We assemble small handheld grooming appliances in our own plants and run and repair our own equipment. We want a benchtop automatic screw fastening machine to replace hand screwdriving at the assembly benches.

1. Quantity: 300 machines a year.
2. It drives ISO 7045 M2 pan-head screws, poured in loose. M2.5 and M3 will follow with a change of small parts. Peak torque 1.2 N m.
3. At most 4 s a screw, fetching included. A job has about six screws, and the operator needs about 10 s to change it. The machine must not wait for that.
4. Screws may lie anywhere in a field 90 × 270 mm, on jobs up to 80 mm high. Job weight up to 5 kg. The first job has a round body 38 mm across.
5. The tip returns to a taught spot within ±0.1 mm.
6. The vertical drive carries a 3 kg tool. A jammed screw may push back with 90 N and must bend nothing.
7. The job is held with at least 80 N, without hands.
8. Bench place: 900 wide, 750 deep, 850 high, all motion included. The bench carries 100 kg.
9. Supply: 220 V, at most 800 W; air at 0.5 MPa through 8 mm tube.
10. An emergency stop removes motor power and air pressure, nothing falls, and nothing restarts by itself.
11. Dropped screws must not reach guides or electrics.
12. Our fitters change bit and tip without tools, and buy wearing parts from catalogues.
13. Price aim: 6,000 US dollars. The builder is a sheet-metal and machining shop. It has no moulds or casting patterns, and one-off tooling must stay below 6,000 dollars in total.

---

**Keeping the screwdriver busy**

1. *Two tables, one driver.* A screw costs 2 × 135 mm of cross travel at 500 mm/s (0.54 s), 166 mm of vertical travel at 200 mm/s (0.83 s) and 15 turns at 1,000 rpm (0.9 s, for an M2 × 6). That is 2.3 s, or about 3 s with ramps, so six screws take some 18 s. With one station, the 10 s change would idle the driver for a third of the time. A turntable for two 148 × 330 fixtures needs a 444 mm circle. It only indexes, so the head would need a second horizontal axis. I use two Y tables, 320 mm apart, that work in turn under a fixed bridge. The head moves only in X and Z.

2. *Screws are fetched, not blown.* Blow feeding saves the return trip but needs a feeder, tube and jaws for each screw size. A bought rotary presenter takes M2 to M3. It is 122 wide and stands in the 172 mm between the fixtures, with its pickup on the bit's line, y = 45.

**Holding the bridge against a 90 N jam**

3. *Frame.* A 700 × 600 × 20 steel plate alone weighs 66 kg, and a casting needs a pattern. The base is therefore 3 mm sheet: a floor with upturned rims and two bulkheads, welded. Each 32 × 108 column takes three M8 screws from the floor and two from a bulkhead flange. The jam acts 199 mm ahead of the columns' middle, so the bridge tries to nod with 90 × 0.199 = 18 N m. Side braces tie the column flanges to the front bulkhead.

4. *Straight guides on a welded frame.* Welding distorts sheet. Two flat bars are welded in, and their pads and dowel holes are then machined in one set-up. Both Y beds lie on them.

5. *Profiles.* Three extrusion dies suffice: column, beam, and one trough shared by both Y beds and the Z body. Rails lie against milled shoulders. The beam has a closed duct behind its trough, which resists twist and carries cables.

6. *X guides.* Two 15 mm rails lie 57 mm apart. The jam acts 170 mm ahead of them: 90 × 170 / 57 = 268 N a rail, shared by two blocks.

**Drives at this price**

7. *X and Y: belts.* At 500 mm/s a 10 mm lead screw turns at 3,000 rpm, where a stepper has little torque left. A 20-tooth 3 mm belt pulley moves 60 mm a turn and needs 500 rpm. A 2 N m closed-loop stepper gives 2 / 0.00955 = 209 N; I rate the axis at 150 N running. A table with a 5 kg job moves about 8.5 kg, so 5 m/s² takes 43 N. The 40 mm motor shaft gets a second bearing beyond the pulley. Steppers instead of servos serve the price aim.

8. *Z: ball screw with brake.* A 1.2 N m motor on 10 mm lead gives about 670 N peak, and I use 280 N running. Lifting a 3 kg tool and about 2 kg of slide at 5 m/s² takes 74 N. The screw can run back, so the motor has a power-off brake.

**Getting an M2 screw into its hole**

9. *Float.* The driver rides on a short rail with 12 mm of float. Its spring (1 mm wire, 13 coils, 2.85 N/mm) presses with 11 to 46 N, and the weight of driver, mounts and tip adds about 14 N. A sensor sees the driver rise when a screw stands proud. A 90 N jam runs the float onto its stop.

10. *Tip.* A sprung nozzle surrounds the bit. Its 4.1 mm socket centres the 4.0 mm head, which shuts the 3.3 mm throat. At 0.8 bar vacuum it holds with 0.08 × 8.6 = 0.7 N. The same vacuum lifts the nozzle with 1.6 N, less than its spring's 2.3 N. Pins of 3 mm locate bracket, arm and foot, so the nosepiece lies on the spindle's axis.

11. *Change by hand.* The nozzle runs in a knurled bronze cap. Unscrewed, it lets nozzle and spring out downward; the bit then pulls out of its quick chuck the same way.

**Holding the job, keeping screws out**

12. *Clamp.* A 25 mm swing cylinder with a 14 mm rod pulls with 337 mm² × 0.5 MPa = 168 N before friction. The nest is acetal, which doesn't scratch housings, on a laminate plate. Its cradle has a 19 mm radius for the first job's 38 mm body; the fit is to be tried on real housings.

13. *Covers.* A 115 mm strip covers each 98 mm bed, and the saddle's legs pass outside it. Rubber seals fill the 1 mm slits beside the beds. A plate covers the beam's front; above and below it a 13 mm slit stays open for the carriage.

**Power, air and cables**

14. Four stepper drives and the screwdriver take 4 × 4/3 + 6 = 11.3 A from a 48 V, 12.5 A supply. The stop drops two contactors, the brake supply and the dump valve. Reset needs its own button and both contactors open.

15. The head's cables climb the left column, cross in a drag chain and reach the driver in a free loop. Each table has a small chain with two air tubes and a switch lead.

**Making**

- Frame, covers, brackets: laser and brake, in 1.2, 1.9 and 3 mm steel; the frame's two flat bars are sawn and milled; the presenter's stops and clamp and one tab on the head are aluminium sheet. Bends have an inside radius of one thickness, except the console skirt's corners, which are rolled to 43 mm. Frame and painted covers are powder coated.
- Columns, beam, beds, Z body: 6063 profile, sawn, milled, tapped, anodised.
- Carriages, saddles, tables, motor plates, head parts: 6061, milled from plate, mostly in two set-ups.
- Nests in acetal, fixture plates and risers in phenolic laminate: milled, no finish.
- Clamp arms: C45, milled, zinc plated.
- Nosepiece, cap, nozzle, idler posts, stand posts: turned. The nozzle is hardened and ground.
- Bought: motors, rails, belts, pulleys, ball screw, bearings, screwdriver, presenter, cylinders, chains, touchscreen, supplies, drives, valves, sensors, bumpers.

**Assembly and service**

1. Weld the frame, machine the ledges, coat; fit feet and columns.
2. Raise the prewired electrics through the floor; fit rear cover and deck.
3. Build each Y module on the bench and lower it onto its dowels; fit stops, seals and strips.
4. Fit presenter, tables, chains and fixtures; lay their lines and fill the deck's three grommets round them with sealing putty.
5. Bolt the beam, with its guides and drive fitted, between the columns with eight M8; fit its front and top covers; add Z module, chain, then head.
6. Plug in the console through the front bulkhead's hand windows, and close it.

With the console off, plugs stay reachable through these windows. The Z motor mount has two screws under the X carriage, so it comes out only with the Z module on the bench.

**Check against the brief**

- Screws: the M2 set is complete. M2.5 and M3 need their own nozzle, cap and bit, and a stiffer nozzle spring, since the vacuum lifts a wider nozzle harder; all are still to be drawn and tested. Torque: met by the driver, 1.2 N m peak and 0.85 N m running.
- 4 s a screw: about 3 s by calculation; to be tested. Six take some 18 s, so the 10 s change at the other table fits in.
- Field: met, except at the clamp. Y covers 310 mm; across, 109 mm lies between the plate's inner edge and the clamp cylinder. The clamp's arm and pad block what lies under and close beside them. Can the buyer keep each job's screws clear of them?
- Height 80 mm: missed where the clamp presses, because its pad swings in 72 mm above the fixture plate; a higher job must be pressed at a lower place. The raised tip is 100 mm above the plate. It clears a lifted clamp's screw by only 3 mm, so the controller must let the head carry a screw across only while that clamp's reed switch reports it down. Fixtures for 80 mm jobs, but not the first job's, need their clamp cylinders higher by over 8 mm plus the nest's floor under the job, and the columns must grow to keep the raised tip above them; how far has to be worked out.
- ±0.1 mm: an encoder count is 60 / 4,000 = 0.015 mm; belt stretch is to be tested.
- 5 kg job, 3 kg tool: met on drive force. 90 N jam: low loads on guides and columns by calculation, and the bit's 2.5 mm neck, free over 71 mm, buckles only at about 190 N; to be tested.
- Clamping 80 N: to be tested. The cylinder pulls with 168 N, but the pad's 76 mm overhang presses the rod sideways in its guide, and that friction may take a third or more.
- Space: met as drawn; the screens, light curtains and taller columns must still fit in. The body is 704 × 666 × 748 mm. At the ends of X the cable loop passes the left side by about 60 mm and the chain the right by 36 mm, so it sweeps about 800 mm.
- Mass: estimated at 78 kg; to be weighed.
- Power: (544 + 108) / 0.85 = 767 W with 11.3 A drawn at 48 V and the 24 V supply fully used, at an assumed 85 % efficiency; the margin is thin, so to be tested. Air: met, the regulator takes 0.5 MPa through an 8 mm tube. Some pressure is lost on the way, so clamping force and vacuum are to be tested while the ejector draws.
- Stop: to be tested. By the circuit, motor power and air go, the brake holds Z, and nothing restarts before reset is pressed. The clamps let go of the job, and the tip drops a screw that it carries, so "nothing falls" is missed there. Each nest must hold its job unclamped, even as a table runs into its bumpers; to be tested with 5 kg. Does the buyer accept a fallen M2 screw?
- Dropped screws: falling ones are kept out of the beds. The electrics are covered. At the deck's three cable grommets, gaps round the lines would let an M2 screw through, so sealing putty must fill them; the model doesn't have it yet. It comes out by hand when a line is changed, and must then be renewed. The beam's slits lie above the places where screws are handled. One swept under a strip's 14 mm side gap meets only a 1 mm edge; to be tested. If one gets over, brushes under the strip's lips must close the gap.
- Tool-free change: met for bit and tip. Catalogue parts: met for bits, guides, belts and bearings; missed for nozzle, cap, springs and the ball screw with its machined ends, which are our own spares. Springs and a ball screw with standard ends must come from catalogues, and their seats must follow; will the buyer take nozzle and cap from us?
- Price and tooling: not costed; the machine at 300 a year and the three extrusion dies must be priced before release. Belts, steppers, folded sheet and the shared profile serve them.
- Weak spot: no guard or light curtain. One button starts a clamp that can pinch a finger, so the risk assessment must settle this before delivery. Fixed screens must keep hands from the head and the working table, and each loading place needs a light curtain with its own safety relay, so that clamp and table move only while it is clear. They cost money and bench space.

The model that follows has none of these changes yet. I won't release it without them.

design.py (build123d, millimetres) builds the pieces and their assembly, and ends with product, the parts list, where each made piece names the folder of its shop programs. Part 1 of 5:

FILE: design.py
"""Benchtop screwdriving robot: a fixed bridge, one servo driver on X and Z, two Y tables and a screw presenter."""

import math
from collections import defaultdict
from functools import cache

from build123d import *


UP, DOWN, RIGHT, LEFT, BACK, FORE = (0, 0, 1), (0, 0, -1), (1, 0, 0), (-1, 0, 0), (0, 1, 0), (0, -1, 0)
SIDES = (-1, 1)


def grid(xs, ys):
    return [(x, y) for x in xs for y in ys]


def pair(half, middle=0):
    return middle - half, middle + half


def row(count, pitch):
    return [(k - (count - 1) / 2) * pitch for k in range(count)]


# Stock sheet, and metric screws by their thread
THIN, SKIN, FRAME = 1.21, 1.9, 3.04
EDGE_BREAK = 0.2
PITCH = {3: 0.5, 4: 0.7, 5: 0.8, 6: 1, 8: 1.25}
TAP_DRILL = {3: 2.5, 4: 3.3, 5: 4.2, 6: 5, 8: 6.8}
CLEAR = {3: 3.4, 4: 4.5, 5: 5.5, 6: 6.6, 8: 9}
COUNTERBORE = {3: 6.5, 4: 7.5, 5: 9.5, 8: 14}
CAP_HEAD = {3: 5.5, 4: 7, 5: 8.5, 6: 10, 8: 13}
HEX_KEY = {3: 2.5, 4: 3, 5: 4, 6: 5, 8: 6}
SUNK_HEAD = 2.24  # head across, over the thread: ISO 10642
NUT = {3: (5.5, 2.4), 4: (7, 3.2), 5: (8, 4.7), 8: (13, 6.8)}
DOWEL_PRESS, DOWEL_SLIP, PIN_PRESS, PIN_SLIP = 5.98, 6.03, 2.98, 3.02  # reamers for 6 and 3 mm pins m6
DOWEL, PIN = (6, 14), (3, 12)  # ISO 2338
CLINCH_HOLE, CLINCH_BODY = {3: 4.2, 4: 5.4, 5: 6.4}, {3: (6.3, 1.5), 4: (7.9, 2), 5: (8.7, 2)}

# Base
HALF, FRONT, REAR = 350, -300, 300
BOTTOM, DECK, TOP = 20, 185, 612
BASE_H, INNER, FLOOR = DECK - BOTTOM, HALF - SKIN, BOTTOM + FRAME
SEAM, BROW, SLOPE, CORNER_R = -198, -222, 28, 45
FOOT_D, FEET = 50, grid(pair(275), (-230, 250))
RIM_H, RIM_SCREW_Z = 25, 34  # the frame's upturned rim
SIDE_SCREWS, CONSOLE_SCREWS = (-155, 0, 155), (-238, -210)
FRONT_WALL, REAR_WALL = -178, 186  # the bulkheads
WINDOW_Z, WINDOW_R, HAND_WINDOW, CABLE_WINDOW = 54, 10, (190, 84), (80, 72)  # a hand reaches the electrics through the wide ones
FRONT_WINDOWS, REAR_WINDOWS = row(3, 215), (*pair(52.5, -210), *pair(52.5, 210))
LEDGE_BAR, LEDGE_L, LEDGE_T = (31.75, 7.938), 440, 7  # flat bar, and what is left of it under the beds
LEDGE_Y = FRONT_WALL + FRAME + LEDGE_BAR[0] / 2, REAR_WALL - FRAME - LEDGE_BAR[0] / 2
BEARER_W, BEARER_H = 120, 25  # the channel under the presenter's stand
SIDE_BRACE_H = 50
WALL_SCREW_Y, WALL_SCREW_Z = -190, (77, 146)
VENTS, VENT_PITCH, VENT_W, VENT_LEAN = 10, 25, 4, 30
REAR_SCREW_X, WING_SCREW_Y, WING_SCREW_Z = (-200, 0, 200), 198, (RIM_SCREW_Z, 164)

# Console: places along the slope, from its brow
SCREEN_AT, SCREEN, SCREEN_CUTOUT, SCREEN_DEEP, DISPLAY = -85, (200, 148), (192, 138), 30, (154, 86)
SCREEN_CLAMPS = grid(pair(87), pair(45))
BUTTON_AT, BUTTON_X, BUTTON_D = -83, (180, 240, 300), 22
LAMP_AT, LAMP_D = -29, 16
SERIAL_AT, SERIAL_PITCH, SERIAL_POCKET, SERIAL_DEEP = (-227, 76), 25, (40, 27), 9  # D-sub 9 in its pocket

# Rear cover (x, z) and what stands behind the rear bulkhead (x, y)
INLET_AT, INLET_PITCH, FAN_AT, FAN_PITCH = (270, 90), 40, (60, 125), 50
REGULATOR_AT, REGULATOR_SCREWS, USB_AT, USB_PITCH, WRIST_AT = (-50, 130), grid(pair(27), (13,)), (-250, 65), 28, (230, 65)
FILTER_AT, FILTER_PORTS, FILTER_SCREWS = (6, 110), grid((0,), pair(15)), grid((0,), pair(38))
DUMP_AT, VALVES_AT, EJECTOR_AT, EARTH_AT = (-104, 252), (-35, 252), (72, 240), (235, 215)
VALVE_SCREWS, AIR_LUGS = grid(pair(40), (0,)), grid((0,), pair(32))
REAR_EARTH, DECK_EARTH, CONSOLE_EARTH = (190, 65), (160, 70), (-225, 110)  # the covers' studs; the last two (y, z) on the right side
EARTH_WASHER_T, EARTH_LUG_T = 0.6, 0.8

# Electrical panel and its units (x, y, width, length, height)
PANEL_X, PANEL_Y, SPACER_H = 328, (-135, 148), 12
PANEL_TOP, HATCH_GAP = BOTTOM + SPACER_H + SKIN, 2
BOTTOM_PANEL_X, BOTTOM_PANEL_Y, BOTTOM_SCREWS = 340, (-162, 175), grid(row(4, 210), (-152, 165))
PANEL_SPACERS = grid((-318, 85, 318), (-127, 141))
SUPPLY_48, SUPPLY_24 = (258, 5, 124, 225, 41), (143, 60, 97, 129, 30)
DRIVE_X, DRIVE = (-75, -30, 15, 58), (0, 70, 34, 104, 76)
CONTROLLER, CARD = (-280, 55, 50, 140, 90), (-175, 60, 110, 130, 25)
BOARD_AT, BOARD, BOARD_T, BOARD_HOLES = (-205, -80), (160, 84), 1.6, grid(row(3, 75), pair(37))
SOCKET_X = [middle + x for middle in pair(37.5) for x in row(4, 15)]
BOARD_SOCKETS = {  # keyed, along the front and the rear edge: x, y
    **dict(zip(("left lamp", "buzzer", "next", "left start", "screen", "right start", "reset", "right lamp"), grid(SOCKET_X, (-34,)))),
    **dict(zip(("left clamp", "brake", "fan", "presenter", "valves", "ejector", "right clamp", "relay"), grid(SOCKET_X, (34,)))),
    "card": (-70, 0), "supply": (70, 0)}
BOARD_LIFT = 8
DIN_AT, DIN_L, DIN_SCREWS = (40, -75), 250, pair(115)
RELAY, CONTACTOR, TERMINALS = (-42, 22.5, 90, 95, 3), (-5, 45, 76, 85, 4), (100, 60, 50, 42, 10)  # x, width, length, height, poles
MAINS_CONTACTOR = (42, *CONTACTOR[1:])
LUG = 7

# Columns, from their front face
COLUMN_W, COLUMN_D, COLUMN_Y, COLUMN_WALL = 32, 108, 190, 4
COLUMN_X, COLUMN_TOP = INNER - COLUMN_W / 2, TOP - THIN
COLUMN_PORTS, COLUMN_CELLS, COLUMN_CAP_SCREWS, CAP_SCREW_X = (7, 41, 99.5), ((14, 33), (49, 91)), (24, 84), 11
COLUMN_GROOVES, BRACE_Z, HARNESS_Y, HARNESS_Z, HARNESS_WINDOW = (30, 75), (50, 105), 77, 100, (26, 60)

# Linear modules, seen from the floor of their trough: x across, y along, z out
MODULE_W, MODULE_FLOOR, MODULE_WALL, SHELF_T, CARRIAGE_Z, CARRIAGE_T = 98, 6, 4, 6, 47, 10
SHELF_X, SHELF_Z, RAIL_X, EDGE_Z = 24, 34, 30.5, 46
MODULE_PORTS = grid(pair(41), (4, 18))
MGN12 = dict(w=12, h=8, pitch=25, block=(27, 34.7, 13), holes=(20, 15), thread=3.5, counterbore=4.5, screw=8, shoulder=1.7)
MGN15 = dict(w=15, h=10, pitch=40, block=(32, 42, 16), holes=(25, 20), thread=4, counterbore=4.5, screw=10, shoulder=2.5)
BLOCK_Y, OVERTRAVEL = 22, 2  # beyond each end of the working stroke, before the bumpers
MOTOR_W, MOTOR_PILOT, MOTOR_SHAFT, MOTOR_SHAFT_L, BELT_SHAFT_L, MOTOR_L = 56.4, 38.1, 8, 24, 40, 96  # NEMA 23
MOTOR_BOLTS, MOTOR_PLATE, PLATE_SCREWS, TENSION = grid(pair(23.57), pair(23.57)), (60, 84), grid(pair(16), pair(34.5)), 4
MOTOR_Z, TOWER_D, TOWER_FLAT, TOWER_BORE, TOWER_TOP = -MODULE_FLOOR - 5, 40, 11, 32, 30
END_BEARING_Z, END_BEARING_W, END_SEAT = 23.5, 5, 15.985  # a light press for bearing 688
TEETH, BELT_PITCH, BELT_W, BELT_T, BELT_Z = 20, 3, 15, 1.25, 6  # HTD 3M
LEAD = TEETH * BELT_PITCH
PULLEY_R, PULLEY_FLANGE, PULLEY_Z = LEAD / math.tau - 0.38, 24, (4.5, 22.5)
CLAMP_L, CLAMP_X, CLAMP_GAP, CLAMP_SCREW_Z, CLAMP_SCREWS, CLAMP_HANGERS, HANGER_GRIP = 44, -1, 1, 25, pair(11), grid((4,), pair(15)), 5
CLAMP_AT, CLAMP_TEETH = -11, 14  # from the carriage's middle; seven teeth for each end of the belt
POST_COLLAR, POST_FLATS, POST_D, POST_H, CLIP_D, CLIP_T = 16, 13, 6, 25, 5, 0.7
POST_THREAD, POST_RELIEF = 5, (3.8, 1.1)
X_FLAG_L = 46  # keeps the sensor dark right up to the bumper
FLAG_Z, FLAG_L, FLAG_REACH, FLAG_SCREWS, FLAG_X = 4.1, 20, 20, pair(5), 3
SENSOR_X, SENSOR_H, SENSOR_L, SENSOR_SCREWS, LEAD_HOLE = -20.6, 7, 32, pair(11), 8.5

# Y axes
TABLE_X, Y_TRAVEL, Y_MIDDLE, Y_FLOOR = 160, 310, 50, 140
Y_POSE = {-1: -155, 1: -27}
BED_Y, BED_SCREW_X, BED_DOWEL_X, BED_HEAD_DEEP = (-224, 230), pair(18), 28, 2
Y_BUMPER, Y_BUMPERS, END_STOP = (15, 15), grid(pair(9), (50.5,)), (72, 10, 24)
Y_IDLER, Y_CENTRES, Y_RAIL_HOLES, Y_LEAD_HOLE = -208, 394.5, 17, (-19.5, -116)
STRIP_W, STRIP_Y, STRIP_SPACER, STRIP_LIP, STRIP_SCREWS = 115, (-232, 248), 21, 9, grid(pair(40), pair(240))
STRIP_H = STRIP_SPACER + SKIN
DECK_SCREWS = grid((-310, -230, -80, 80, 230, 310), (WALL_SCREW_Y,)) + grid((-267, 0, 267), (290,))
SADDLE, SADDLE_LEG, SADDLE_H, SADDLE_SCREWS = (140, 84), 10, 29, grid(pair(65), pair(30))
TABLE_Z, TABLE_T, TABLE_W, TABLE_Y = 216, 8, 146, (-95, 105)
FIXTURE_Y = -23  # the middle of table and fixture, from the saddle's
TABLE_GRID, TABLE_DOWELS = grid(row(5, 25), row(5, 25)), grid((0,), pair(62.5))
TABLE_NOTCH, BRACKET_Y, BRACKET_W, BRACKET_SCREWS = (22, 29, 5), 90, 20, grid((62,), pair(5, 90))

# Fixtures, as on the right: +x is outboard
FIXTURE, FIXTURE_T, FIXTURE_SCREWS = (148, 330), 8, grid((-68, 51), (-78, 70))
NEST_X, NEST_W, NEST_Y, NEST_H, RISER_T = -24.5, 78, (-149, 140), 33, 12
NEST_EAR, NEST_SCREWS = (10, 106, 128), grid(pair(29, NEST_X), (-125, 0, 120))
NOTCH_W, NOTCH_DEEP, POCKET_Y, POCKET_DEEP = 20, 11, (-132, -98), 20
CRADLE_R, CRADLE_Y, CRADLE_BLEND, NECK_DEEP = 19, (-72, 47), 4.8, 9  # a wall of 3 stands between the cradle and the relief behind it
RELIEFS = ((-118, -15, 3), (50, 66, 7), (100, NEST_Y[1], 10))  # from, to, depth
CYLINDER_AT, CYLINDER_W, CYLINDER_BASE, CYLINDER_D, CYLINDER_H = (53, -5), 36, 22, 34, 62
CYLINDER_SCREWS, ROD_D, ROD_FLATS, ARM_Z = grid(pair(14), pair(14)), 14, 10, 72
CYLINDER_GRIP, NUT_PLATE_DEEP = 17.5, 3.6
FITTING_Z, FITTING_L = (6, 16), 16
ARM, ARM_TAIL, PAD_X, PAD_D, PAD_H, CLAMP_LIFT = (97, 16, 9), 9, -76, 26, 10, 10
KEY_L, KEY_DEEP = 30, 2

# Drag chains: width, height, bend radius, pitch, wall
SMALL_CHAIN, LARGE_CHAIN = (27, 15, 28, 15, 2.5), (40, 20, 48, 20, 2.5)
SMALL_CHAIN_X, SMALL_CHAIN_END, SMALL_CHAIN_L, CHAIN_SCREW_IN = 296.5, 250, 525, 8
LARGE_CHAIN_Y, LARGE_CHAIN_END, LARGE_CHAIN_L, LARGE_CHAIN_IN = 255, -196, 740, 20
CABLE_CLAMP, CABLE_CLAMP_GATE, LARGE_CHAIN_HOLES = (10, 34, 16), (19, 13.7), 12
CHAIN_GROMMET_Y, PRESENTER_GROMMET, GROMMET_D, HOOD_GROMMET_D = 272, (-30, 268), 16, 18

# X axis
X_POSE, X_FLOOR = 81, 254  # the working stroke is 480
BEAM_Z, BEAM_HALF = COLUMN_TOP - MODULE_W / 2, INNER - COLUMN_W
BEAM_BACK, BEAM_WALL, BEAM_EDGE = X_FLOOR - COLUMN_Y - COLUMN_D, 3.5, 45
X_SHELF_X, X_SHELF_Z, X_RAIL_X, X_RAIL_HOLES = 21, 31, 28.5, 15
BEAM_BOLTS = grid(pair(39), [X_FLOOR - COLUMN_Y - y for y in COLUMN_PORTS[1:]])
X_IDLER, X_CENTRES, X_SENSOR_AT, X_FLAG_AT, X_LEAD_HOLE = -291, 562.5, -181, (39, 52), (-221, -17)
X_COVER_W, X_COVER_SCREWS, X_COVER_LIP, COVER_LIP = 88, grid(pair(19.5), pair(343)), 8, 7
X_CARRIAGE_T, X_LEG, X_EAR, X_EAR_Z, Z_BOLTS = 9, (45.5, 52), 64, (64, 74), grid(pair(58), pair(30))
X_BUMPER, X_BUMPERS = (15, 25), grid(pair(15), (53,))
HARNESS_SLOT, HARNESS_SLOT_AT = (50, 22), (-250, 270.5)
MOTOR_COVER, MOTOR_COVER_SCREWS = (66, 130, 68), grid(pair(42), (205, 280))

# Z axis and head, seen from the Z trough's floor at the height of the driver's underside: x right, y up, z forward
Z_FLOOR, Z_DATUM, Z_STROKE, Z_BODY, Z_FOOT_T, Z_TOP_T = 174, 500, (-92, 8), (-69, 235), 8, 10.5
Z_BUMPER, Z_BUMPERS = (10, 5), grid(pair(12), (51.5,))
Z_RAIL_AT, Z_RAIL_HOLES, Z_BLOCKS_AT, Z_SENSOR_AT, Z_LEAD_HOLE = 30, 8, 73, 57, (-32.5, 216)
SCREW_Z, SCREW_D, SCREW_LEAD, SCREW_END = 29, 12, 10, 114
HOUSING_Y, HOUSING_W, HOUSING_H, HOUSING_FOOT = (80, 96.6), 32, 45, 88.5  # the bearings stand proud, so the retainer clamps their outer rings
FOOT_SCREW_X, FOOT_PIN_X = pair(6), pair(12)  # under bearing housing and motor mount
FOOT_SEAT, IDLER_SEAT = 19.01, 12.985  # bearing 626 slides in its seat, the 686 are a light press
FOOT_BEARING_Y, FOOT_CLIP_Y, FOOT_PLAY = Z_BODY[0] - 5.5, Z_BODY[0] - 6.6, 0.5  # the screw's lower end floats
BEARING_Y, RETAINER_SCREWS, COUPLING_Y = 83, grid(pair(11), pair(11, SCREW_Z)), (103, 128)
MOUNT_Y, MOUNT_W, MOUNT_FOOT, Z_MOTOR_L = (132, 141), 58, 136.5, 100
HEEL_END, HEEL_W, HEEL_H, HEEL_SCREWS = 106, 26, 15, grid(FOOT_SCREW_X, (112,))  # the mount's leg under the coupling
HEEL_HEAD_D, HEEL_HEAD_DEEP = 8.5, 2.5  # its screws' heads lie under the X carriage
NUT_D, NUT_FLANGE, NUT_Y, NUT_BRACKET_W, Z_FLAG_Y = 22, (37, 24, 8), (30, 56), 33, 43
NUT_SCREWS, NUT_BRACKET_SCREWS = grid(pair(12.5), pair(7.25, SCREW_Z)), grid(pair(12.5), (36,))
Z_CARRIAGE_Y, Z_CARRIAGE_T, Z_LEG, SLIDE_SCREWS = (30, 117), 9, (44, 53), grid(pair(48), (50, 84))
Z_COVER_W, Z_COVER_Z, Z_COVER_SCREWS = 76, 64, grid(pair(20), (Z_BODY[0] - Z_FOOT_T / 2, 239))
HOOD_BACK, HOOD_LOW, HOOD_SCREWS, HOOD_VENTS = -106, 180, grid(pair(43), (11, 51)), 5
HOOD_LEFT, HOOD_DROP = -41, 8  # behind the housing the hood steps in and down
SHELF_SCREWS, SHELF_TAB_SCREWS, HOOD_GROMMET = grid(pair(30), (190,)), grid((20, 37), (198,)), (203, -40)
SLIDE_Z, SLIDE_T = 68, 8
SLIDE_OUTLINE = ((24, -72), (24, -28), (45, -28), (45, 11), (53, 11), (53, 127))
SLIDE_SPARES, SLIDE_TAPS = grid(pair(47), (18, 120)), grid((43, 49), (30, 35, 40)) + grid((-16, 18, 36), (118, 123))
FLOAT, FLOAT_RAIL_AT, FLOAT_RAIL_HOLES, FLOAT_BLOCKS = 12, 10, 6, (-20, 44)
SEAT_Z = SLIDE_Z + SLIDE_T + MGN12["block"][2]
SEAT_W, SEAT_T, SEAT_Y, SEAT_NOTCH, SPRING_Z = 52, 8, (-62, 90), (12, 69), 93
SPRING_BLOCK_X, SPRING_BLOCK_Y, SPRING_BLOCK_Z, SPRING_BLOCK_SCREWS = (-10, 42), (102, 114), 98, grid((17, 36), (108,))
GUIDE_X, GUIDE_Y, GUIDE_SCREWS = -37, (24, 143), grid((-22,), (40, 90))
TAB_SCREWS, FLOAT_FLAG_AT = grid((-38,), (17, -19)), (18, -24)
FLOAT_SENSOR_AT = FLOAT_FLAG_AT[0] + FLAG_X - SENSOR_X, -11
BIT_Z, DRIVER_W, DRIVER_H, DRIVER_CAP, DRIVER_CHAMFER, DRIVER_Y = 129, 60, 110, 7, 4, 1
DRIVER_BOLTS, DRIVER_PLUGS = grid(pair(24.5), pair(22, BIT_Z)), pair(6)
BRACKET_T, BRACKET_GAP, BRACKET_BOLTS = 10, 38, grid(pair(12), (DRIVER_Y - 5,))
DRIVER_PILOT, BRACKET_PINS = (42, 2.5), grid(pair(19.5), (DRIVER_Y - 5,))
CHUCK = ((20, 23), (14, 36), (10, 44))  # diameter, end below the driver
NOZZLE_ARM_Y, NOZZLE_ARM_W, NOZZLE_ARM_T, NOZZLE_ARM_AT = (-100, -72, -31), 26, 8, -43
NOZZLE_ARM_SCREWS, NOZZLE_ARM_PINS = grid(pair(13), (NOZZLE_ARM_AT,)), grid(pair(21), (NOZZLE_ARM_AT,))
NOSE_FOOT_T, NOSE_FOOT_PINS = 8, pair(8.5)
NOSE_D, NOSE_L, NOSE_THREAD, NOSE_SPIGOT, NOSE_BORE, NOSE_CEILING, NOSE_PORT = 17, 19, 12, 15, 9, 4.5, -4.5
NOSE_PILOT, NOSE_TAPPED = (11, 3), 6.5  # for the screwed bush
BIT_BUSH, BIT_BUSH_SEAT = (7, 8), 6.98
BUSH_L, BUSH_GRIP, BUSH_THREAD, BUSH_PILOT_L, BUSH_RELIEF = 16, 8, 10, 2.5, (8.5, 1.6)  # M10 x 1
NOZZLE_D, NOZZLE_TIP, NOZZLE_LIFT, NOZZLE_COLLAR = 5, -176, 6, (8, 2)
NOZZLE_MOUTH, NOZZLE_SOCKET, NOZZLE_THROAT, NOZZLE_BORE = 4.45, (4.1, 1.3), (3.3, 32), 3.6  # for an ISO 7045 M2 pan head, 4.0 across
FLOAT_COILS, FLOAT_PRELOAD = 13, 4  # 11 to 46 N, and the float's weight on top
NOZZLE_COILS, NOZZLE_PRELOAD = 6, 11  # 2.3 to 3.6 N; with a screw seated the vacuum lifts the nozzle with 1.6 N
BIT_D, BIT_NECK, BIT_TOP, BIT_TIP, BIT_PASSAGE = 4, 2.5, -22, -172, 4.5
HEAD_LOOP = ((-35, 196, 684), (-92, 150, 668), (-62, 100, 696), (5, 68, 723), (72, 48, 700))  # corners about the tied bundle, in the product's frame

# Presenter and its stand
BIT_Y = Z_FLOOR - BIT_Z
PICKUP_IN, PRESENTER_W, PRESENTER_L, PRESENTER_H, PRESENTER_STEP, PRESENTER_FOOT = 12, 122, 192, 148, (75, 75), 7
PRESENTER_Y, PRESENTER_FEET = BIT_Y - PICKUP_IN, grid(pair(34), (45, 150))
PRESENTER_SCREWS = (7, 38), (49, 69), (81, 88), (84, 140), (170, 140), (186, 33), (169, 16)  # y, z on each side
COUNTER_AT, COUNTER, COUNTER_WINDOW = (28, 122), (45, 34), (28, 14)
STAND_W, STAND_T, STAND_Y, STAND_POST_D, STAND_POST_H = 128, 8, (15, 243), 12, 23
STAND_POSTS, STAND_SLOTS, STAND_SLOT_L = grid(pair(43), (50, 205)), grid((0,), (50, 205)), 26
STOP_W, STOP_H, STOP_FOOT, STOP_SCREWS, STOP_SLOT_L = 79, 24, 18, grid(pair(20), (-11.5,)), 7.5
CHEEK_Y, PRESENTER_CLAMP_GAP, PRESENTER_CLAMP_Z = 65, 3, 15


# Features


def on_z(z, points):
    return [(x, y, z) for x, y in points]


def on_y(y, points):
    return [(x, y, z) for x, z in points]


def on_x(x, points):
    return [(x, y, z) for y, z in points]


def shifted(points, du=0, dv=0):
    return [(u + du, v + dv) for u, v in points]


def facing(points, out):
    return [Plane(p, z_dir=out).location for p in points]


def block(xs, ys, zs, mode=Mode.ADD):
    with Locations((min(xs), min(ys), min(zs))):
        Box(*(abs(b - a) for a, b in (xs, ys, zs)), align=Align.MIN, mode=mode)


def cut(xs, ys, zs):
    block(xs, ys, zs, Mode.SUBTRACT)


def boss(points, out, d, height):
    with Locations(*facing(points, out)):
        Cylinder(d / 2, height, align=(Align.CENTER, Align.CENTER, Align.MIN))


def drilled(points, out, d, depth):
    """Holes from the points on a face whose normal is out."""
    with Locations(*facing(points, out)):
        Cylinder(d / 2, depth, align=(Align.CENTER, Align.CENTER, Align.MAX), mode=Mode.SUBTRACT)


def tapped(points, out, m, depth):
    """Blind threads: the tap drill goes three pitches further."""
    drilled(points, out, m, depth)
    drilled(points, out, TAP_DRILL[m], depth + 3 * PITCH[m])


def reamed(points, out, d, depth):
    """Blind holes for pins: the drill goes further than the reamer."""
    drilled(points, out, d, depth)
    drilled(points, out, round(d - 0.2, 1), depth + 1.5)


def counterbored(points, out, m, depth, head):
    drilled(points, out, CLEAR[m], depth)
    drilled(points, out, COUNTERBORE[m], head)


def block_screws(series, points, face, t, length):
    """Counterbores that leave the screws' tips 0.5 short of the end of the blocks' threads."""
    counterbored(on_z(face, block_holes(series, points)), UP, 3, t, t - block_grip(series, length))


def block_grip(series, length):
    return length - series["thread"] + 0.5


def coned(points, out, small, large):
    with Locations(*facing(points, out)):
        Cone(small / 2, large / 2, (large - small) / 2, align=(Align.CENTER, Align.CENTER, Align.MAX), mode=Mode.SUBTRACT)


def countersunk(points, out, m, depth):
    drilled(points, out, CLEAR[m], depth)
    coned(points, out, CLEAR[m], SUNK_HEAD * m)


def seat(points, out, d, depth):
    """A fitting bore with its lead-in."""
    drilled(points, out, d, depth)
    coned(points, out, d, d + 0.8)


def plane_across(axis, at):
    return {"x": Plane.YZ.offset(at), "y": Plane.XZ.offset(-at), "z": Plane.XY.offset(at)}[axis]


def along(axis, sketch, span, mode=Mode.ADD):
    extrude(sketch, span[1] - span[0], dir={"x": RIGHT, "y": BACK, "z": UP}[axis], mode=mode)


def prism(axis, corners, span, mode=Mode.ADD):
    """An outline across the axis, extruded over span; a corner's third number is its radius."""
    with BuildSketch(plane_across(axis, span[0])) as outline:
        Polygon(*[c[:2] for c in corners], align=None)
        for r in sorted({c[2] for c in corners if c[2:]}):
            fillet([v for v in outline.vertices() if any(c[2:] == (r,) and math.dist(c[:2], (v.X, v.Y)) < 1e-6 for c in corners)], r)
    along(axis, outline.sketch, span, mode)


def pads(axis, middles, size, radius, span, mode=Mode.ADD, turn=0):
    """Rounded rectangles, or slots where the radius is half the width."""
    with BuildSketch(plane_across(axis, span[0])) as outline:
        with Locations(*middles):
            if 2 * radius < min(size):
                RectangleRounded(*size, radius, rotation=turn)
            else:
                SlotOverall(max(size), min(size), rotation=turn + 90 * (size[1] > size[0]))
    along(axis, outline.sketch, span, mode)


def windows(axis, middles, size, radius, span, turn=0):
    pads(axis, middles, size, radius, span, Mode.SUBTRACT, turn)


def folded(axis, path, t, span, radius=None):
    """Sheet of thickness t to the left of a path, bent at each corner to an inside radius of t."""
    points = [Vector(p) for p in path]
    lefts = [Vector(UP).cross((b - a).normalized()) for a, b in zip(points, points[1:])]
    near, far = [], []
    for p, before, after in zip(points, lefts[:1] + lefts, lefts + lefts[-1:]):
        q, turn, r = p + (before + after) * (t / (1 + before.dot(after))), before.cross(after).Z, radius or t
        near.append((p.X, p.Y) + ((r + t * (turn > 0),) if turn else ()))
        far.append((q.X, q.Y) + ((r + t * (turn < 0),) if turn else ()))
    prism(axis, near + far[::-1], span)


def cut_edges(sheet, t):
    """Where both faces of a sheet meet its outline, slots and windows; screws and bushes cover the round holes."""
    faces = [face for face in sheet.faces() if 2 * face.area > t * sum(edge.length for edge in face.edges())]
    cuts = {edge for face in sheet.faces() if face not in faces for edge in face.edges()}
    return [edge for face in faces for edge in face.edges() if edge in cuts and not edge.is_closed]


def turned(profile, mode=Mode.ADD):
    """A profile of (diameter, z) revolved about z."""
    with BuildSketch(Plane.XZ) as section:
        Polygon(*[(d / 2, z) for d, z in profile], align=None)
    revolve(section.sketch, Axis.Z, mode=mode)


def coil(wire, outside, fitted):
    """The room that a coil spring takes."""
    turned([(outside - 2 * wire, 0), (outside, 0), (outside, fitted), (outside - 2 * wire, fitted)])


def hexagon(across, span, mode=Mode.ADD):
    with BuildSketch(Plane.XY.offset(span[0])) as outline:
        RegularPolygon(across / 2, 6, major_radius=False)
    along("z", outline.sketch, span, mode)


def symmetric(half):
    """An outline from its right half."""
    return [*half, *[(-c[0], *c[1:]) for c in half[::-1]]]


def octagon(width, corner):
    a, b = width / 2, width / 2 - corner
    return symmetric([(b, -a), (a, -b), (a, b), (b, a)])


def rail_holes(series, count, middle=0):
    return [middle + y for y in row(count, series["pitch"])]


def block_holes(series, blocks):
    return [(x + dx, y + dy) for x, y in blocks for dx, dy in grid(*[pair(size / 2) for size in series["holes"]])]


def lugs(unit, x=None):
    return grid((unit[0] if x is None else x,), pair(unit[3] / 2 + LUG - 2, unit[1]))


SLOPE_PLANE = Plane((0, BROW, 0), x_dir=RIGHT, z_dir=(0, -math.cos(math.radians(SLOPE)), math.sin(math.radians(SLOPE))))
BUTTONS = [(s * x, BUTTON_AT) for s in SIDES for x in BUTTON_X]
LAMPS = grid(pair(BUTTON_X[-1]), (LAMP_AT,))
SOCKET_SCREWS = grid(pair(INLET_PITCH / 2, INLET_AT[0]), INLET_AT[1:]) + grid(pair(USB_PITCH / 2, USB_AT[0]), USB_AT[1:])
FAN_SCREWS, DIN_HOLES = grid(pair(FAN_PITCH / 2), pair(FAN_PITCH / 2)), shifted(grid(DIN_SCREWS, (0,)), *DIN_AT)
STRIP_HOLES = [p for s in SIDES for p in shifted(STRIP_SCREWS, s * TABLE_X, Y_MIDDLE)]
BED_SCREWS, BED_DOWELS = (grid(xs, [y - Y_MIDDLE for y in LEDGE_Y]) for xs in (BED_SCREW_X, (BED_DOWEL_X,)))
LEDGE_DOWELS, COVER_NUTS = grid(pair(TABLE_X, BED_DOWEL_X), (0,)), [p for p in DECK_SCREWS + STRIP_HOLES if p[1] > 0]
COLUMN_FEET = grid(pair(COLUMN_X), [COLUMN_Y + y for y in COLUMN_PORTS])
REAR_WALL_H = Y_FLOOR - MODULE_FLOOR - 1 - FLOOR
REAR_FLANGE_END, REAR_FLANGE_TOP = COLUMN_Y + COLUMN_PORTS[1] + 13, REAR_WALL_H - 10
CAP_SCREWS = grid(pair(COLUMN_X + CAP_SCREW_X), [COLUMN_Y + y for y in COLUMN_CAP_SCREWS])
SMALL_CHAIN_SCREWS = [(x, SMALL_CHAIN_END - CHAIN_SCREW_IN) for s in SIDES for x in pair(6, s * SMALL_CHAIN_X)]
LARGE_CHAIN_SCREWS = grid((LARGE_CHAIN_END + CHAIN_SCREW_IN,), pair(LARGE_CHAIN_HOLES, LARGE_CHAIN_Y))
GROMMETS = [*grid(pair(SMALL_CHAIN_X), (CHAIN_GROMMET_Y,)), PRESENTER_GROMMET]
AIR_SCREWS = shifted(VALVE_SCREWS, *VALVES_AT) + shifted(AIR_LUGS, *EJECTOR_AT) + shifted(AIR_LUGS, *DUMP_AT)
REAR_NUTS = shifted(REGULATOR_SCREWS, *REGULATOR_AT) + shifted(FILTER_SCREWS, *FILTER_AT)
UNIT_SCREWS = [p for unit in (SUPPLY_48, SUPPLY_24, CONTROLLER, CARD) for p in lugs(unit)] + [p for x in DRIVE_X for p in lugs(DRIVE, x)]
Y_BLOCKS, X_BLOCKS = grid(pair(RAIL_X), pair(BLOCK_Y)), grid(pair(X_RAIL_X), pair(BLOCK_Y))
Z_BLOCKS = shifted(Y_BLOCKS, 0, Z_BLOCKS_AT)
Y_RAIL_SCREWS = grid(pair(RAIL_X), rail_holes(MGN12, Y_RAIL_HOLES)[::2])
X_RAIL_SCREWS = grid(pair(X_RAIL_X), rail_holes(MGN15, X_RAIL_HOLES))
Z_RAIL_SCREWS = grid(pair(RAIL_X), rail_holes(MGN12, Z_RAIL_HOLES, Z_RAIL_AT))
FLOAT_RAIL_SCREWS = grid((0,), rail_holes(MGN12, FLOAT_RAIL_HOLES, FLOAT_RAIL_AT))
Y_SENSOR_AT, Y_STOP = CLAMP_AT - Y_TRAVEL / 2, Y_TRAVEL / 2 + OVERTRAVEL + SADDLE[1] / 2 + Y_BUMPER[1]
END_STOP_SCREWS = grid(pair(RAIL_X), pair(Y_STOP + END_STOP[1] / 2))
TOWER_WINDOW = TOWER_D + 1, TOWER_D / 2 + TOWER_FLAT + TENSION + 3
Z_FEET = HOUSING_FOOT, MOUNT_FOOT
X_SENSOR_Z = X_FLAG_AT[1] - FLAG_X + SENSOR_X
CHAIN_SHELF_Y = TOP + 2 * LARGE_CHAIN[2] - Z_DATUM
CHAIN_SHELF_SCREWS = grid((LARGE_CHAIN_IN + CHAIN_SCREW_IN,), pair(LARGE_CHAIN_HOLES, Z_FLOOR - LARGE_CHAIN_Y))
BRACKET_RISE = DECK + SMALL_CHAIN[1] + 2 * SMALL_CHAIN[2] - (TABLE_Z + TABLE_T - TABLE_NOTCH[2])
BRACKET_CHAIN_SCREWS = grid(pair(6, SMALL_CHAIN_X - TABLE_X), (0,))
NOSE_Y = NOZZLE_ARM_Y[0] - NOSE_FOOT_T
NOZZLE_Y, NOSE_FOOT_Z = NOSE_Y - NOSE_L - BUSH_GRIP + BUSH_L, SEAT_Z + SEAT_T + NOZZLE_ARM_T / 2
FLOAT_SPRING = 1, 7.5, SPRING_BLOCK_Y[0] - SEAT_NOTCH[1]  # wire, outside, fitted length
NOZZLE_SPRING = 0.45, 7, NOSE_Y + NOSE_CEILING - NOZZLE_Y - NOZZLE_COLLAR[1]
SENSOR_RISER = SEAT_Z - SLIDE_Z - SLIDE_T - FLAG_Z
STOP_PLACES = [Location(), *[Location((s * (PRESENTER_W / 2 + 0.05 + SKIN), CHEEK_Y, 0), (0, 0, -90 * s)) for s in SIDES]]  # the cheeks' feet lie under the presenter
CLAMP_PLACE = Pos(0, PRESENTER_L + PRESENTER_CLAMP_GAP + SKIN)


# Welded frame


@cache
def make_frame_floor(brushed=True):
    edge, back, t = INNER - 2 * FRAME - 2, REAR - SKIN, (0, FRAME)
    with BuildPart() as floor:
        folded("y", [(-INNER, RIM_H), (-INNER, 0), (INNER, 0), (INNER, RIM_H)], FRAME, (FRONT + CORNER_R + 5, REAR_WALL - 4))
        folded("x", [(0, 0), (back, 0), (back, RIM_H)], FRAME, pair(BEAM_HALF - 8))
        prism("z", symmetric([(edge, FRONT + 4, CORNER_R - 7), (edge, back - 8)]), t)
        for s in SIDES:
            prism("z", [(s * (BEAM_HALF - 4), REAR_WALL), (s * INNER, REAR_WALL), (s * INNER, back, 3), (s * (BEAM_HALF - 4), back)], t)
            drilled(on_x(s * INNER, grid(SIDE_SCREWS + CONSOLE_SCREWS, (RIM_SCREW_Z - BOTTOM,))), (s, 0, 0), 4, FRAME)
        drilled(on_y(back, grid(REAR_SCREW_X, (RIM_SCREW_Z - BOTTOM,))), BACK, 4, FRAME)
        drilled(on_z(FRAME, FEET + COLUMN_FEET), UP, CLEAR[8], FRAME)
        windows("z", [(0, sum(PANEL_Y) / 2)], (2 * (PANEL_X + HATCH_GAP), PANEL_Y[1] - PANEL_Y[0] + 2 * HATCH_GAP), 5, t)  # the electrical panel drops out here
        drilled(on_z(FRAME, BOTTOM_SCREWS + AIR_SCREWS), UP, 4, FRAME)
        drilled(on_z(FRAME, [EARTH_AT]), UP, 5, FRAME)
        if brushed:
            chamfer(cut_edges(floor.part, FRAME), EDGE_BREAK)
    return floor.part


@cache
def make_front_bulkhead():
    top, back, edge = DECK - SKIN - FLOOR, FRONT_WALL + FRAME, INNER - 2 * FRAME - 2
    with BuildPart() as wall:
        folded("x", [(back, 0), (back, top), (SEAM - 12, top)], FRAME, pair(edge))
        folded("z", [(INNER, SEAM - 6), (INNER, back), (-INNER, back), (-INNER, SEAM - 6)], FRAME, (RIM_H + 2, top - 10))
        windows("y", grid(FRONT_WINDOWS, (WINDOW_Z,)), HAND_WINDOW, WINDOW_R, (FRONT_WALL, back))
        drilled(on_z(top, [p for p in DECK_SCREWS + STRIP_HOLES if p[1] < 0]), UP, 4, FRAME)
        for s in SIDES:
            drilled(on_x(s * INNER, grid((WALL_SCREW_Y,), [z - FLOOR for z in WALL_SCREW_Z])), (s, 0, 0), 4, FRAME)
    return wall.part


@cache
def make_rear_bulkhead():
    top, edge, brace = REAR_WALL_H, BEAM_HALF - 2 * FRAME - 2, COLUMN_Y + COLUMN_PORTS[1]
    sheet, tongue = (REAR_WALL - FRAME, REAR_WALL), BEARER_W / 2 - 2 * FRAME - 1
    with BuildPart() as wall:
        prism("y", symmetric([(edge, 0), (edge, top, 3), (tongue, top, 3), (tongue, DECK - SKIN - FRAME - FLOOR)]), sheet)  # the tongue carries the stand's bearer
        folded("z", [(-BEAM_HALF, REAR_FLANGE_END), (-BEAM_HALF, sheet[0]), (BEAM_HALF, sheet[0]), (BEAM_HALF, REAR_FLANGE_END)], FRAME, (8, REAR_FLANGE_TOP))
        windows("y", grid(REAR_WINDOWS, (WINDOW_Z,)), CABLE_WINDOW, WINDOW_R, sheet)
        windows("y", [(0, WINDOW_Z)], HAND_WINDOW, WINDOW_R, sheet)
        for s in SIDES:
            drilled(on_x(s * BEAM_HALF, grid((brace,), [z - FLOOR for z in BRACE_Z])), (s, 0, 0), CLEAR[8], FRAME)
    return wall.part


@cache
def make_side_brace():
    """Ties the flange that a column is bolted to with the front bulkhead, so that the bridge can't nod."""
    front = FRONT_WALL + FRAME
    with BuildPart() as brace:
        prism("x", [(front, 0), (REAR_FLANGE_END, 0), (REAR_FLANGE_END, SIDE_BRACE_H, 3), (front, SIDE_BRACE_H)], pair(FRAME / 2))
    return brace.part


def ledge_bar():
    with BuildPart() as bar:
        block(pair(LEDGE_L / 2), pair(LEDGE_BAR[0] / 2), (-LEDGE_T, LEDGE_BAR[1] - LEDGE_T))
    return bar.part


@cache
def make_bed_ledge():
    """The pads and holes of both ledges are machined in one set-up of the welded frame, so the Y beds lie level and parallel."""
    with BuildPart() as ledge:
        add(ledge_bar())
        for s in SIDES:
            cut(pair(MODULE_W / 2 + 2, s * TABLE_X), pair(LEDGE_BAR[0]), (0, LEDGE_BAR[1]))
            drilled(on_z(0, shifted(grid(BED_SCREW_X, (0,)), s * TABLE_X)), UP, 5, LEDGE_T)
        seat(on_z(0, LEDGE_DOWELS), UP, DOWEL_PRESS, LEDGE_T)
    return ledge.part


@cache
def make_stand_bearer():
    half = BEARER_W / 2
    with BuildPart() as bearer:
        folded("y", [(half, -BEARER_H), (half, 0), (-half, 0), (-half, -BEARER_H)], FRAME, (FRONT_WALL + FRAME, STAND_Y[1]))
        drilled(on_z(0, STAND_SLOTS), UP, CLINCH_HOLE[5], FRAME)
    return bearer.part


@cache
def make_bottom_panel(brushed=True):
    with BuildPart() as panel:
        pads("z", [(0, sum(BOTTOM_PANEL_Y) / 2)], (2 * BOTTOM_PANEL_X, BOTTOM_PANEL_Y[1] - BOTTOM_PANEL_Y[0]), 8, (-SKIN, 0))
        drilled(on_z(0, BOTTOM_SCREWS + PANEL_SPACERS), UP, CLEAR[4], SKIN)
        if brushed:
            chamfer(cut_edges(panel.part, SKIN), EDGE_BREAK)
    return panel.part


@cache
def make_electrical_panel():
    with BuildPart() as panel:
        pads("z", [(0, sum(PANEL_Y) / 2)], (2 * PANEL_X, PANEL_Y[1] - PANEL_Y[0]), 5, (-SKIN, 0))
        drilled(on_z(0, PANEL_SPACERS), UP, CLEAR[4], SKIN)
        drilled(on_z(0, UNIT_SCREWS + DIN_HOLES), UP, CLINCH_HOLE[4], SKIN)
        drilled(on_z(0, shifted(BOARD_HOLES, *BOARD_AT)), UP, CLINCH_HOLE[3], SKIN)
    return panel.part


@cache
def make_io_board():
    with BuildPart() as board:
        block(pair(BOARD[0] / 2), pair(BOARD[1] / 2), (0, BOARD_T))
        drilled(on_z(BOARD_T, BOARD_HOLES), UP, 3.2, BOARD_T)
    return board.part


# Skin of the base; its origin is the middle of the deck's top


@cache
def make_deck(brushed=True):
    with BuildPart() as deck:
        folded("y", [(HALF, -BASE_H), (HALF, 0), (-HALF, 0), (-HALF, -BASE_H)], SKIN, (SEAM, COLUMN_Y - 0.5))
        block(pair(BEAM_HALF - 0.5), (0, REAR), (-SKIN, 0))
        windows("z", grid(pair(TABLE_X), (Y_MIDDLE + sum(BED_Y) / 2,)), (MODULE_W + 2, BED_Y[1] - BED_Y[0] + 1.6), 1, (-SKIN, 0))
        for k, y in enumerate(row(VENTS, VENT_PITCH)):  # long and short vents in turn
            length = (70, 100)[k % 2]
            rise, run = (length / 2 * f(math.radians(VENT_LEAN)) for f in (math.cos, math.sin))
            windows("x", [(y + 30 - run, -47 - rise)], (VENT_W, length), VENT_W / 2, pair(HALF), turn=-VENT_LEAN)
        drilled(on_z(0, DECK_SCREWS + STRIP_HOLES), UP, CLEAR[4], SKIN)
        drilled(on_z(0, SMALL_CHAIN_SCREWS), UP, CLINCH_HOLE[3], SKIN)
        drilled(on_z(0, STAND_SLOTS), UP, CLEAR[6], SKIN)
        drilled(on_x(HALF, shifted([DECK_EARTH], 0, -DECK)), RIGHT, CLINCH_HOLE[5], SKIN)
        drilled(on_z(0, GROMMETS), UP, GROMMET_D, SKIN)
        drilled(on_x(HALF, shifted(grid(SIDE_SCREWS, (RIM_SCREW_Z,)) + grid((WALL_SCREW_Y,), WALL_SCREW_Z), 0, -DECK)), RIGHT, CLEAR[4], 2 * HALF)
        if brushed:
            chamfer(cut_edges(deck.part, SKIN), EDGE_BREAK)
    return deck.part


def under_slope(y):
    """The height of the console panel's underside."""
    return (y - BROW - SKIN / math.cos(math.radians(SLOPE))) / math.tan(math.radians(SLOPE))


@cache
def make_console_panel(brushed=True):
    sine, cosine = math.sin(math.radians(SLOPE)), math.cos(math.radians(SLOPE))
    length, corner = (BROW - FRONT + SKIN * cosine) / sine, CORNER_R / sine
    with BuildPart() as panel:
        folded("x", [(SEAM - 0.3, 0), (BROW, 0), (BROW - length * sine, -length * cosine)], SKIN, pair(HALF))
        with BuildSketch(SLOPE_PLANE):  # the round corners of the plan, as they lie on the slope
            with Locations(*grid(pair(HALF), (-length,))):
                Rectangle(2 * CORNER_R, 2 * corner)
            with Locations(*grid(pair(HALF - CORNER_R), (corner - length,))):
                Ellipse(CORNER_R, corner, mode=Mode.SUBTRACT)
            with Locations((0, SCREEN_AT)):
                RectangleRounded(*SCREEN_CUTOUT, 1)
            with Locations(*BUTTONS):
                Circle(BUTTON_D / 2 + 0.15)
            with Locations(*LAMPS):
                Circle(LAMP_D / 2 + 0.15)
        extrude(amount=2 * SKIN, both=True, mode=Mode.SUBTRACT)
        if brushed:
            chamfer(cut_edges(panel.part, SKIN), EDGE_BREAK)
    return panel.part


@cache
def make_console_skirt(brushed=True):
    arc_y, arc_x, end = FRONT + CORNER_R, HALF - CORNER_R, SEAM - 0.3
    brow = BROW + SKIN * math.tan(math.radians(45 - SLOPE / 2))
    with BuildPart() as skirt:
        folded("z", [(-HALF, end), (-HALF, FRONT), (HALF, FRONT), (HALF, end)], SKIN, (-BASE_H, -SKIN), CORNER_R - SKIN)
        prism("x", [(arc_y, under_slope(arc_y)), (brow, -SKIN, SKIN), (end + 1, -SKIN), (end + 1, 1), (arc_y, 1)], pair(HALF), Mode.SUBTRACT)
        cut(pair(arc_x), (FRONT - 1, arc_y), (under_slope(FRONT), 0))
        for s in SIDES:  # round each corner the top edge falls with the slope, square to the sheet
            sections = []
            for angle in map(math.radians, range(0, 91, 10)):
                radial, low = (s * math.cos(angle), -math.sin(angle), 0), under_slope(arc_y - CORNER_R * math.sin(angle))
                with BuildSketch(Plane((s * arc_x, arc_y, 0), x_dir=radial, z_dir=Vector(radial).cross(Vector(UP)))) as section:
                    with Locations((CORNER_R, low / 2)):
                        Rectangle(10, -low)
                sections.append(section.sketch)
            loft(sections, mode=Mode.SUBTRACT)
        drilled(on_x(HALF, grid(CONSOLE_SCREWS, (RIM_SCREW_Z - DECK,))), RIGHT, CLEAR[4], 2 * HALF)
        windows("x", shifted([SERIAL_AT], 0, -DECK), SERIAL_POCKET, 1, (INNER, HALF))
        drilled(on_x(HALF, shifted([CONSOLE_EARTH], 0, -DECK)), RIGHT, CLINCH_HOLE[5], SKIN)
        if brushed:  # all but the top edge, which is welded
            chamfer([edge for edge in cut_edges(skirt.part, SKIN) if edge.center().Z < min(under_slope(edge.center().Y), 0) - 3 * SKIN], EDGE_BREAK)
    return skirt.part


@cache
def make_socket_pocket():
    """A tray behind the skirt; z = 0 is its floor."""
    (x, y), rim = (size / 2 + SKIN for size in SERIAL_POCKET), SERIAL_DEEP - SKIN
    with BuildPart() as tray:
        folded("y", [(-x, rim), (-x, -SKIN), (x, -SKIN), (x, rim)], SKIN, pair(y - 4.5))
        folded("x", [(-y, rim), (-y, -SKIN), (y, -SKIN), (y, rim)], SKIN, pair(x - 4.5))
        windows("z", [(0, 0)], (18, 11), 2, (-SKIN, 0))
        drilled(on_z(0, grid(pair(SERIAL_PITCH / 2), (0,))), UP, CLEAR[3], SKIN)
    return tray.part


@cache
def make_rear_cover(brushed=True):
    wall = (REAR - SKIN, REAR)
    low = lambda points: shifted(points, 0, -DECK)
    with BuildPart() as cover:
        folded("z", [(HALF, COLUMN_Y + 0.3), (HALF, REAR), (-HALF, REAR), (-HALF, COLUMN_Y + 0.3)], SKIN, (-BASE_H, 0))
        cut(pair(BEAM_HALF), wall, (-8, 0))
        folded("x", [(REAR, -20), (REAR, -SKIN), (REAR - 19, -SKIN)], SKIN, pair(BEAM_HALF - 4))
        windows("y", low([INLET_AT]), (28, 48), 2, wall)
        windows("y", low([USB_AT]), (14, 14), 1, wall)
        for z in row(7, 7.5):  # fan grille
            windows("y", low([(FAN_AT[0], FAN_AT[1] + z)]), (2 * math.sqrt(28**2 - z**2), 4.5), 2.25, wall)
        drilled(on_y(REAR, low([REGULATOR_AT] + shifted(FILTER_PORTS, *FILTER_AT))), BACK, 14, SKIN)
        drilled(on_y(REAR, low([WRIST_AT])), BACK, CLEAR[8], SKIN)
        drilled(on_y(REAR, low(grid(REAR_SCREW_X, (RIM_SCREW_Z,)) + shifted(FAN_SCREWS, *FAN_AT))), BACK, CLEAR[4], SKIN)
        drilled(on_y(REAR, low(SOCKET_SCREWS)), BACK, CLINCH_HOLE[3], SKIN)
        drilled(on_y(REAR, low([REAR_EARTH])), BACK, CLINCH_HOLE[5], SKIN)
        drilled(on_y(REAR, low(REAR_NUTS)), BACK, CLINCH_HOLE[4], SKIN)
        drilled(on_z(-SKIN, COVER_NUTS), UP, CLINCH_HOLE[4], SKIN)
        drilled(on_x(HALF, low(grid((WING_SCREW_Y,), WING_SCREW_Z))), RIGHT, CLEAR[4], 2 * HALF)
        if brushed:
            chamfer(cut_edges(cover.part, SKIN), EDGE_BREAK)
    return cover.part

# Bridge


def column_section(length):
    """The extrusion, its outer face toward +x."""
    with BuildPart() as bar:
        pads("z", [(0, COLUMN_D / 2)], (COLUMN_W, COLUMN_D), 2, length)
        for (front, back), port in zip(COLUMN_CELLS, COLUMN_CAP_SCREWS):
            x, rib = COLUMN_W / 2 - COLUMN_WALL, CAP_SCREW_X - 4
            prism("z", [(-x, front, 2), (x, front, 1), (x, port - 4, 1), (rib, port - 4, 2), (rib, port + 4, 2), (x, port + 4, 1), (x, back, 1), (-x, back, 2)], length, Mode.SUBTRACT)
        drilled(on_z(length[1], grid((0,), COLUMN_PORTS)), UP, 6.5, length[1] - length[0])
        windows("z", grid(pair(COLUMN_W / 2), COLUMN_GROOVES), (1.6, 3), 0.5, length)
    return bar.part


@cache
def make_right_column():
    side, height = COLUMN_W / 2, COLUMN_TOP - FLOOR
    with BuildPart() as column:
        add(column_section((0, height)))
        tapped(on_z(0, grid((0,), COLUMN_PORTS)), DOWN, 8, 20)
        tapped(on_z(height, grid((CAP_SCREW_X,), COLUMN_CAP_SCREWS)), UP, 4, 8)
        counterbored([(side, X_FLOOR - COLUMN_Y - z, BEAM_Z - FLOOR + x) for x, z in BEAM_BOLTS], RIGHT, 8, COLUMN_W, 8.5)
        tapped(on_x(side, grid((WING_SCREW_Y - COLUMN_Y,), [z - FLOOR for z in WING_SCREW_Z])), RIGHT, 4, 7.5)
        tapped(on_x(-side, grid(COLUMN_PORTS[1:2], [z - FLOOR for z in BRACE_Z])), LEFT, 8, 22)
        tapped([(y - COLUMN_X, 0, BEAM_Z - FLOOR + x) for x, y in X_COVER_SCREWS if y > 0], FORE, 3, 8)
        tapped([(-side, X_FLOOR - COLUMN_Y - z, BEAM_Z - FLOOR + x) for x, z in X_BUMPERS], LEFT, 4, 8)
        windows("x", grid((HARNESS_Y,), (HARNESS_Z - FLOOR, BEAM_Z - FLOOR)), HARNESS_WINDOW, 7, (-side, -side + COLUMN_WALL + 0.5))  # cable ways
    return column.part


@cache
def make_left_column():
    with BuildPart() as column:
        add(mirror(make_right_column(), Plane.YZ, mode=Mode.PRIVATE))
    return column.part


def rail_seat(series, rail_x, level, wall):
    """The top of a shelf, from the wall inward: the rail lies against a shoulder that is milled with its seat."""
    edge, top = rail_x + series["w"] / 2, level + series["shoulder"]
    return [(wall, top), (edge, top), (edge, level)]


def tower_window(motor):
    windows("z", [(0, motor + (TOWER_D / 2 - TOWER_FLAT) / 2)], TOWER_WINDOW, 7, (-MODULE_FLOOR, 0))


def beam_section(length):
    """The extrusion: a trough with two rail shelves in front, a closed duct behind."""
    out, wall = MODULE_W / 2, MODULE_W / 2 - BEAM_WALL
    rib, under, back = BEAM_BOLTS[-1][0] - 7, X_SHELF_Z - SHELF_T, BEAM_BACK + MODULE_WALL
    with BuildPart() as bar:
        prism("y", symmetric([(out, BEAM_BACK, 1), (out, BEAM_EDGE, 1), (wall, BEAM_EDGE, 1), *rail_seat(MGN15, X_RAIL_X, X_SHELF_Z, wall), (X_SHELF_X, X_SHELF_Z),
                              (X_SHELF_X, under, 1), (rib, under, 1), (rib, under - 9, 3), (wall, under - 9, 2), (wall, 0, 2)]), length)
        prism("y", symmetric([(rib, back, 1), (rib, back + 11.5, 3), (wall, back + 11.5, 2), (wall, -MODULE_FLOOR, 2)]), length, Mode.SUBTRACT)
    return bar.part


@cache
def make_beam():
    motor, top = X_IDLER + X_CENTRES, -MODULE_W / 2
    with BuildPart() as beam:
        add(beam_section(pair(BEAM_HALF)))
        for s in SIDES:
            tapped(on_y(s * BEAM_HALF, BEAM_BOLTS), (0, s, 0), 8, 15)
        drilled(on_z(X_SHELF_Z, X_RAIL_SCREWS), UP, 3, SHELF_T)
        drilled(on_z(0, shifted(PLATE_SCREWS, 0, motor)), UP, 4, MODULE_FLOOR)
        seat(on_z(0, [(0, X_IDLER)]), UP, POST_THREAD, MODULE_FLOOR)
        tower_window(motor)
        windows("z", [(0, BEAM_HALF)], (MOTOR_PLATE[0] + 2, 2 * MOTOR_COVER[1] - 10), 7, (BEAM_BACK, BEAM_BACK + MODULE_WALL))
        tapped(on_z(BEAM_BACK, MOTOR_COVER_SCREWS), DOWN, 4, 8)
        windows("x", [(HARNESS_SLOT_AT[0], X_FLOOR - HARNESS_SLOT_AT[1])], HARNESS_SLOT, 7, (top, top + BEAM_WALL + 0.5))
        drilled([(top, x, X_FLOOR - y) for x, y in LARGE_CHAIN_SCREWS], LEFT, 3, BEAM_WALL)
        tapped(on_x(-top, shifted(grid(SENSOR_SCREWS, (X_SENSOR_Z,)), X_SENSOR_AT)), RIGHT, 3, 6.5)
        drilled(on_x(-top, [X_LEAD_HOLE]), RIGHT, LEAD_HOLE, BEAM_WALL)
    return beam.part


@cache
def make_beam_top_cover(brushed=True):
    edge = X_FLOOR - BEAM_EDGE
    with BuildPart() as cover:
        prism("z", symmetric([(BEAM_HALF, edge, 1), (BEAM_HALF, COLUMN_Y), (INNER, COLUMN_Y, 2), (INNER, COLUMN_Y + COLUMN_D, 2)]), (-THIN, 0))
        drilled(on_z(0, CAP_SCREWS), UP, CLEAR[4], THIN)
        drilled(on_z(0, LARGE_CHAIN_SCREWS), UP, CLEAR[3], THIN)
        windows("z", [HARNESS_SLOT_AT], [size + 0.6 for size in HARNESS_SLOT], 7, (-THIN, 0))
        if brushed:
            chamfer(cut_edges(cover.part, THIN), EDGE_BREAK)
    return cover.part


@cache
def make_beam_front_cover(brushed=True):
    half = X_COVER_W / 2
    with BuildPart() as cover:
        folded("y", [(half, SKIN - X_COVER_LIP), (half, SKIN), (-half, SKIN), (-half, SKIN - X_COVER_LIP)], SKIN, pair(BEAM_HALF - 1))
        pads("z", [(0, 0)], (X_COVER_W - 4 * SKIN - 1, 2 * INNER), 2, (0, SKIN))
        drilled(on_z(SKIN, X_COVER_SCREWS), UP, CLEAR[3], SKIN)
        if brushed:
            chamfer(cut_edges(cover.part, SKIN), EDGE_BREAK)
    return cover.part


@cache
def make_x_motor_cover():
    half, (length, deep), end = MOTOR_COVER[0] / 2, MOTOR_COVER[1:], BEAM_HALF
    with BuildPart() as cover:
        folded("y", [(-MODULE_W / 2, -THIN), (-half, -THIN), (-half, -deep), (half, -deep), (half, -THIN), (MODULE_W / 2, -THIN)], THIN, (end - length + 3, end - 3))
        folded("x", [(end - length, -0.5), (end - length, -deep), (end, -deep), (end, -0.5)], THIN, pair(half - 3))
        windows("z", grid((0,), [end - length / 2 + y for y in row(7, 11)]), (40, 4), 2, (-deep, THIN - deep))
        drilled(on_z(0, MOTOR_COVER_SCREWS), UP, CLEAR[4], THIN)
    return cover.part


@cache
def make_x_carriage():
    face = CARRIAGE_Z + X_CARRIAGE_T
    with BuildPart() as carriage:
        prism("y", symmetric([(X_LEG[1], CARRIAGE_Z), (X_LEG[1], X_EAR_Z[0]), (X_EAR, X_EAR_Z[0]), (X_EAR, X_EAR_Z[1]), (X_LEG[0], X_EAR_Z[1]), (X_LEG[0], face)]), pair(MODULE_W / 2))
        block_screws(MGN15, X_BLOCKS, face, X_CARRIAGE_T, 8)
        counterbored(on_z(face, shifted(CLAMP_HANGERS, 0, CLAMP_AT)), UP, 4, X_CARRIAGE_T, X_CARRIAGE_T - HANGER_GRIP)
        drilled(on_z(X_EAR_Z[1], Z_BOLTS), UP, CLEAR[5], X_EAR_Z[1] - X_EAR_Z[0])
        tapped(on_x(X_LEG[1], shifted(grid(FLAG_SCREWS, (0,)), *X_FLAG_AT)), RIGHT, 3, 4.6)
    return carriage.part


# Belt drive of X, Y1 and Y2


@cache
def make_motor_plate():
    """A flange, and a tower round the pulley that is open toward the idler; a bearing in its roof carries the end of the motor's shaft."""
    flange, middle = (MOTOR_Z, -MODULE_FLOOR), [(0, 0, MOTOR_Z)]
    with BuildPart() as plate:
        boss(middle, UP, TOWER_D, TOWER_TOP - MOTOR_Z)
        cut(pair(TOWER_D), (-TOWER_D, -TOWER_FLAT), (MOTOR_Z, TOWER_TOP))
        pads("z", [(0, 0)], MOTOR_PLATE, 4, flange)
        seat(middle, DOWN, MOTOR_PILOT + 0.05, 2)
        drilled(middle, DOWN, TOWER_BORE, END_BEARING_Z - MOTOR_Z)
        seat([(0, 0, END_BEARING_Z)], DOWN, END_SEAT, END_BEARING_W)
        drilled(middle, DOWN, 14, TOWER_TOP - MOTOR_Z)
        countersunk(on_z(flange[1], MOTOR_BOLTS), UP, 4, flange[1] - MOTOR_Z)
        windows("z", PLATE_SCREWS, (CLEAR[4], CLEAR[4] + TENSION), CLEAR[4] / 2, flange)  # to tension the belt
    return plate.part


def idler_post_profile():
    (shoulder, groove), (neck, relief) = PULLEY_Z, POST_RELIEF
    return [(0, -MODULE_FLOOR), (POST_THREAD - 1, -MODULE_FLOOR), (POST_THREAD, 0.5 - MODULE_FLOOR), (POST_THREAD, -relief), (neck, -relief), (neck, 0), (POST_COLLAR, 0), (POST_COLLAR, shoulder - 1), (8, shoulder - 1), (8, shoulder),
            (POST_D, shoulder), (POST_D, groove), (CLIP_D, groove), (CLIP_D, groove + 0.8), (POST_D, groove + 0.8), (POST_D, POST_H - 0.4), (POST_D - 0.8, POST_H), (0, POST_H)]
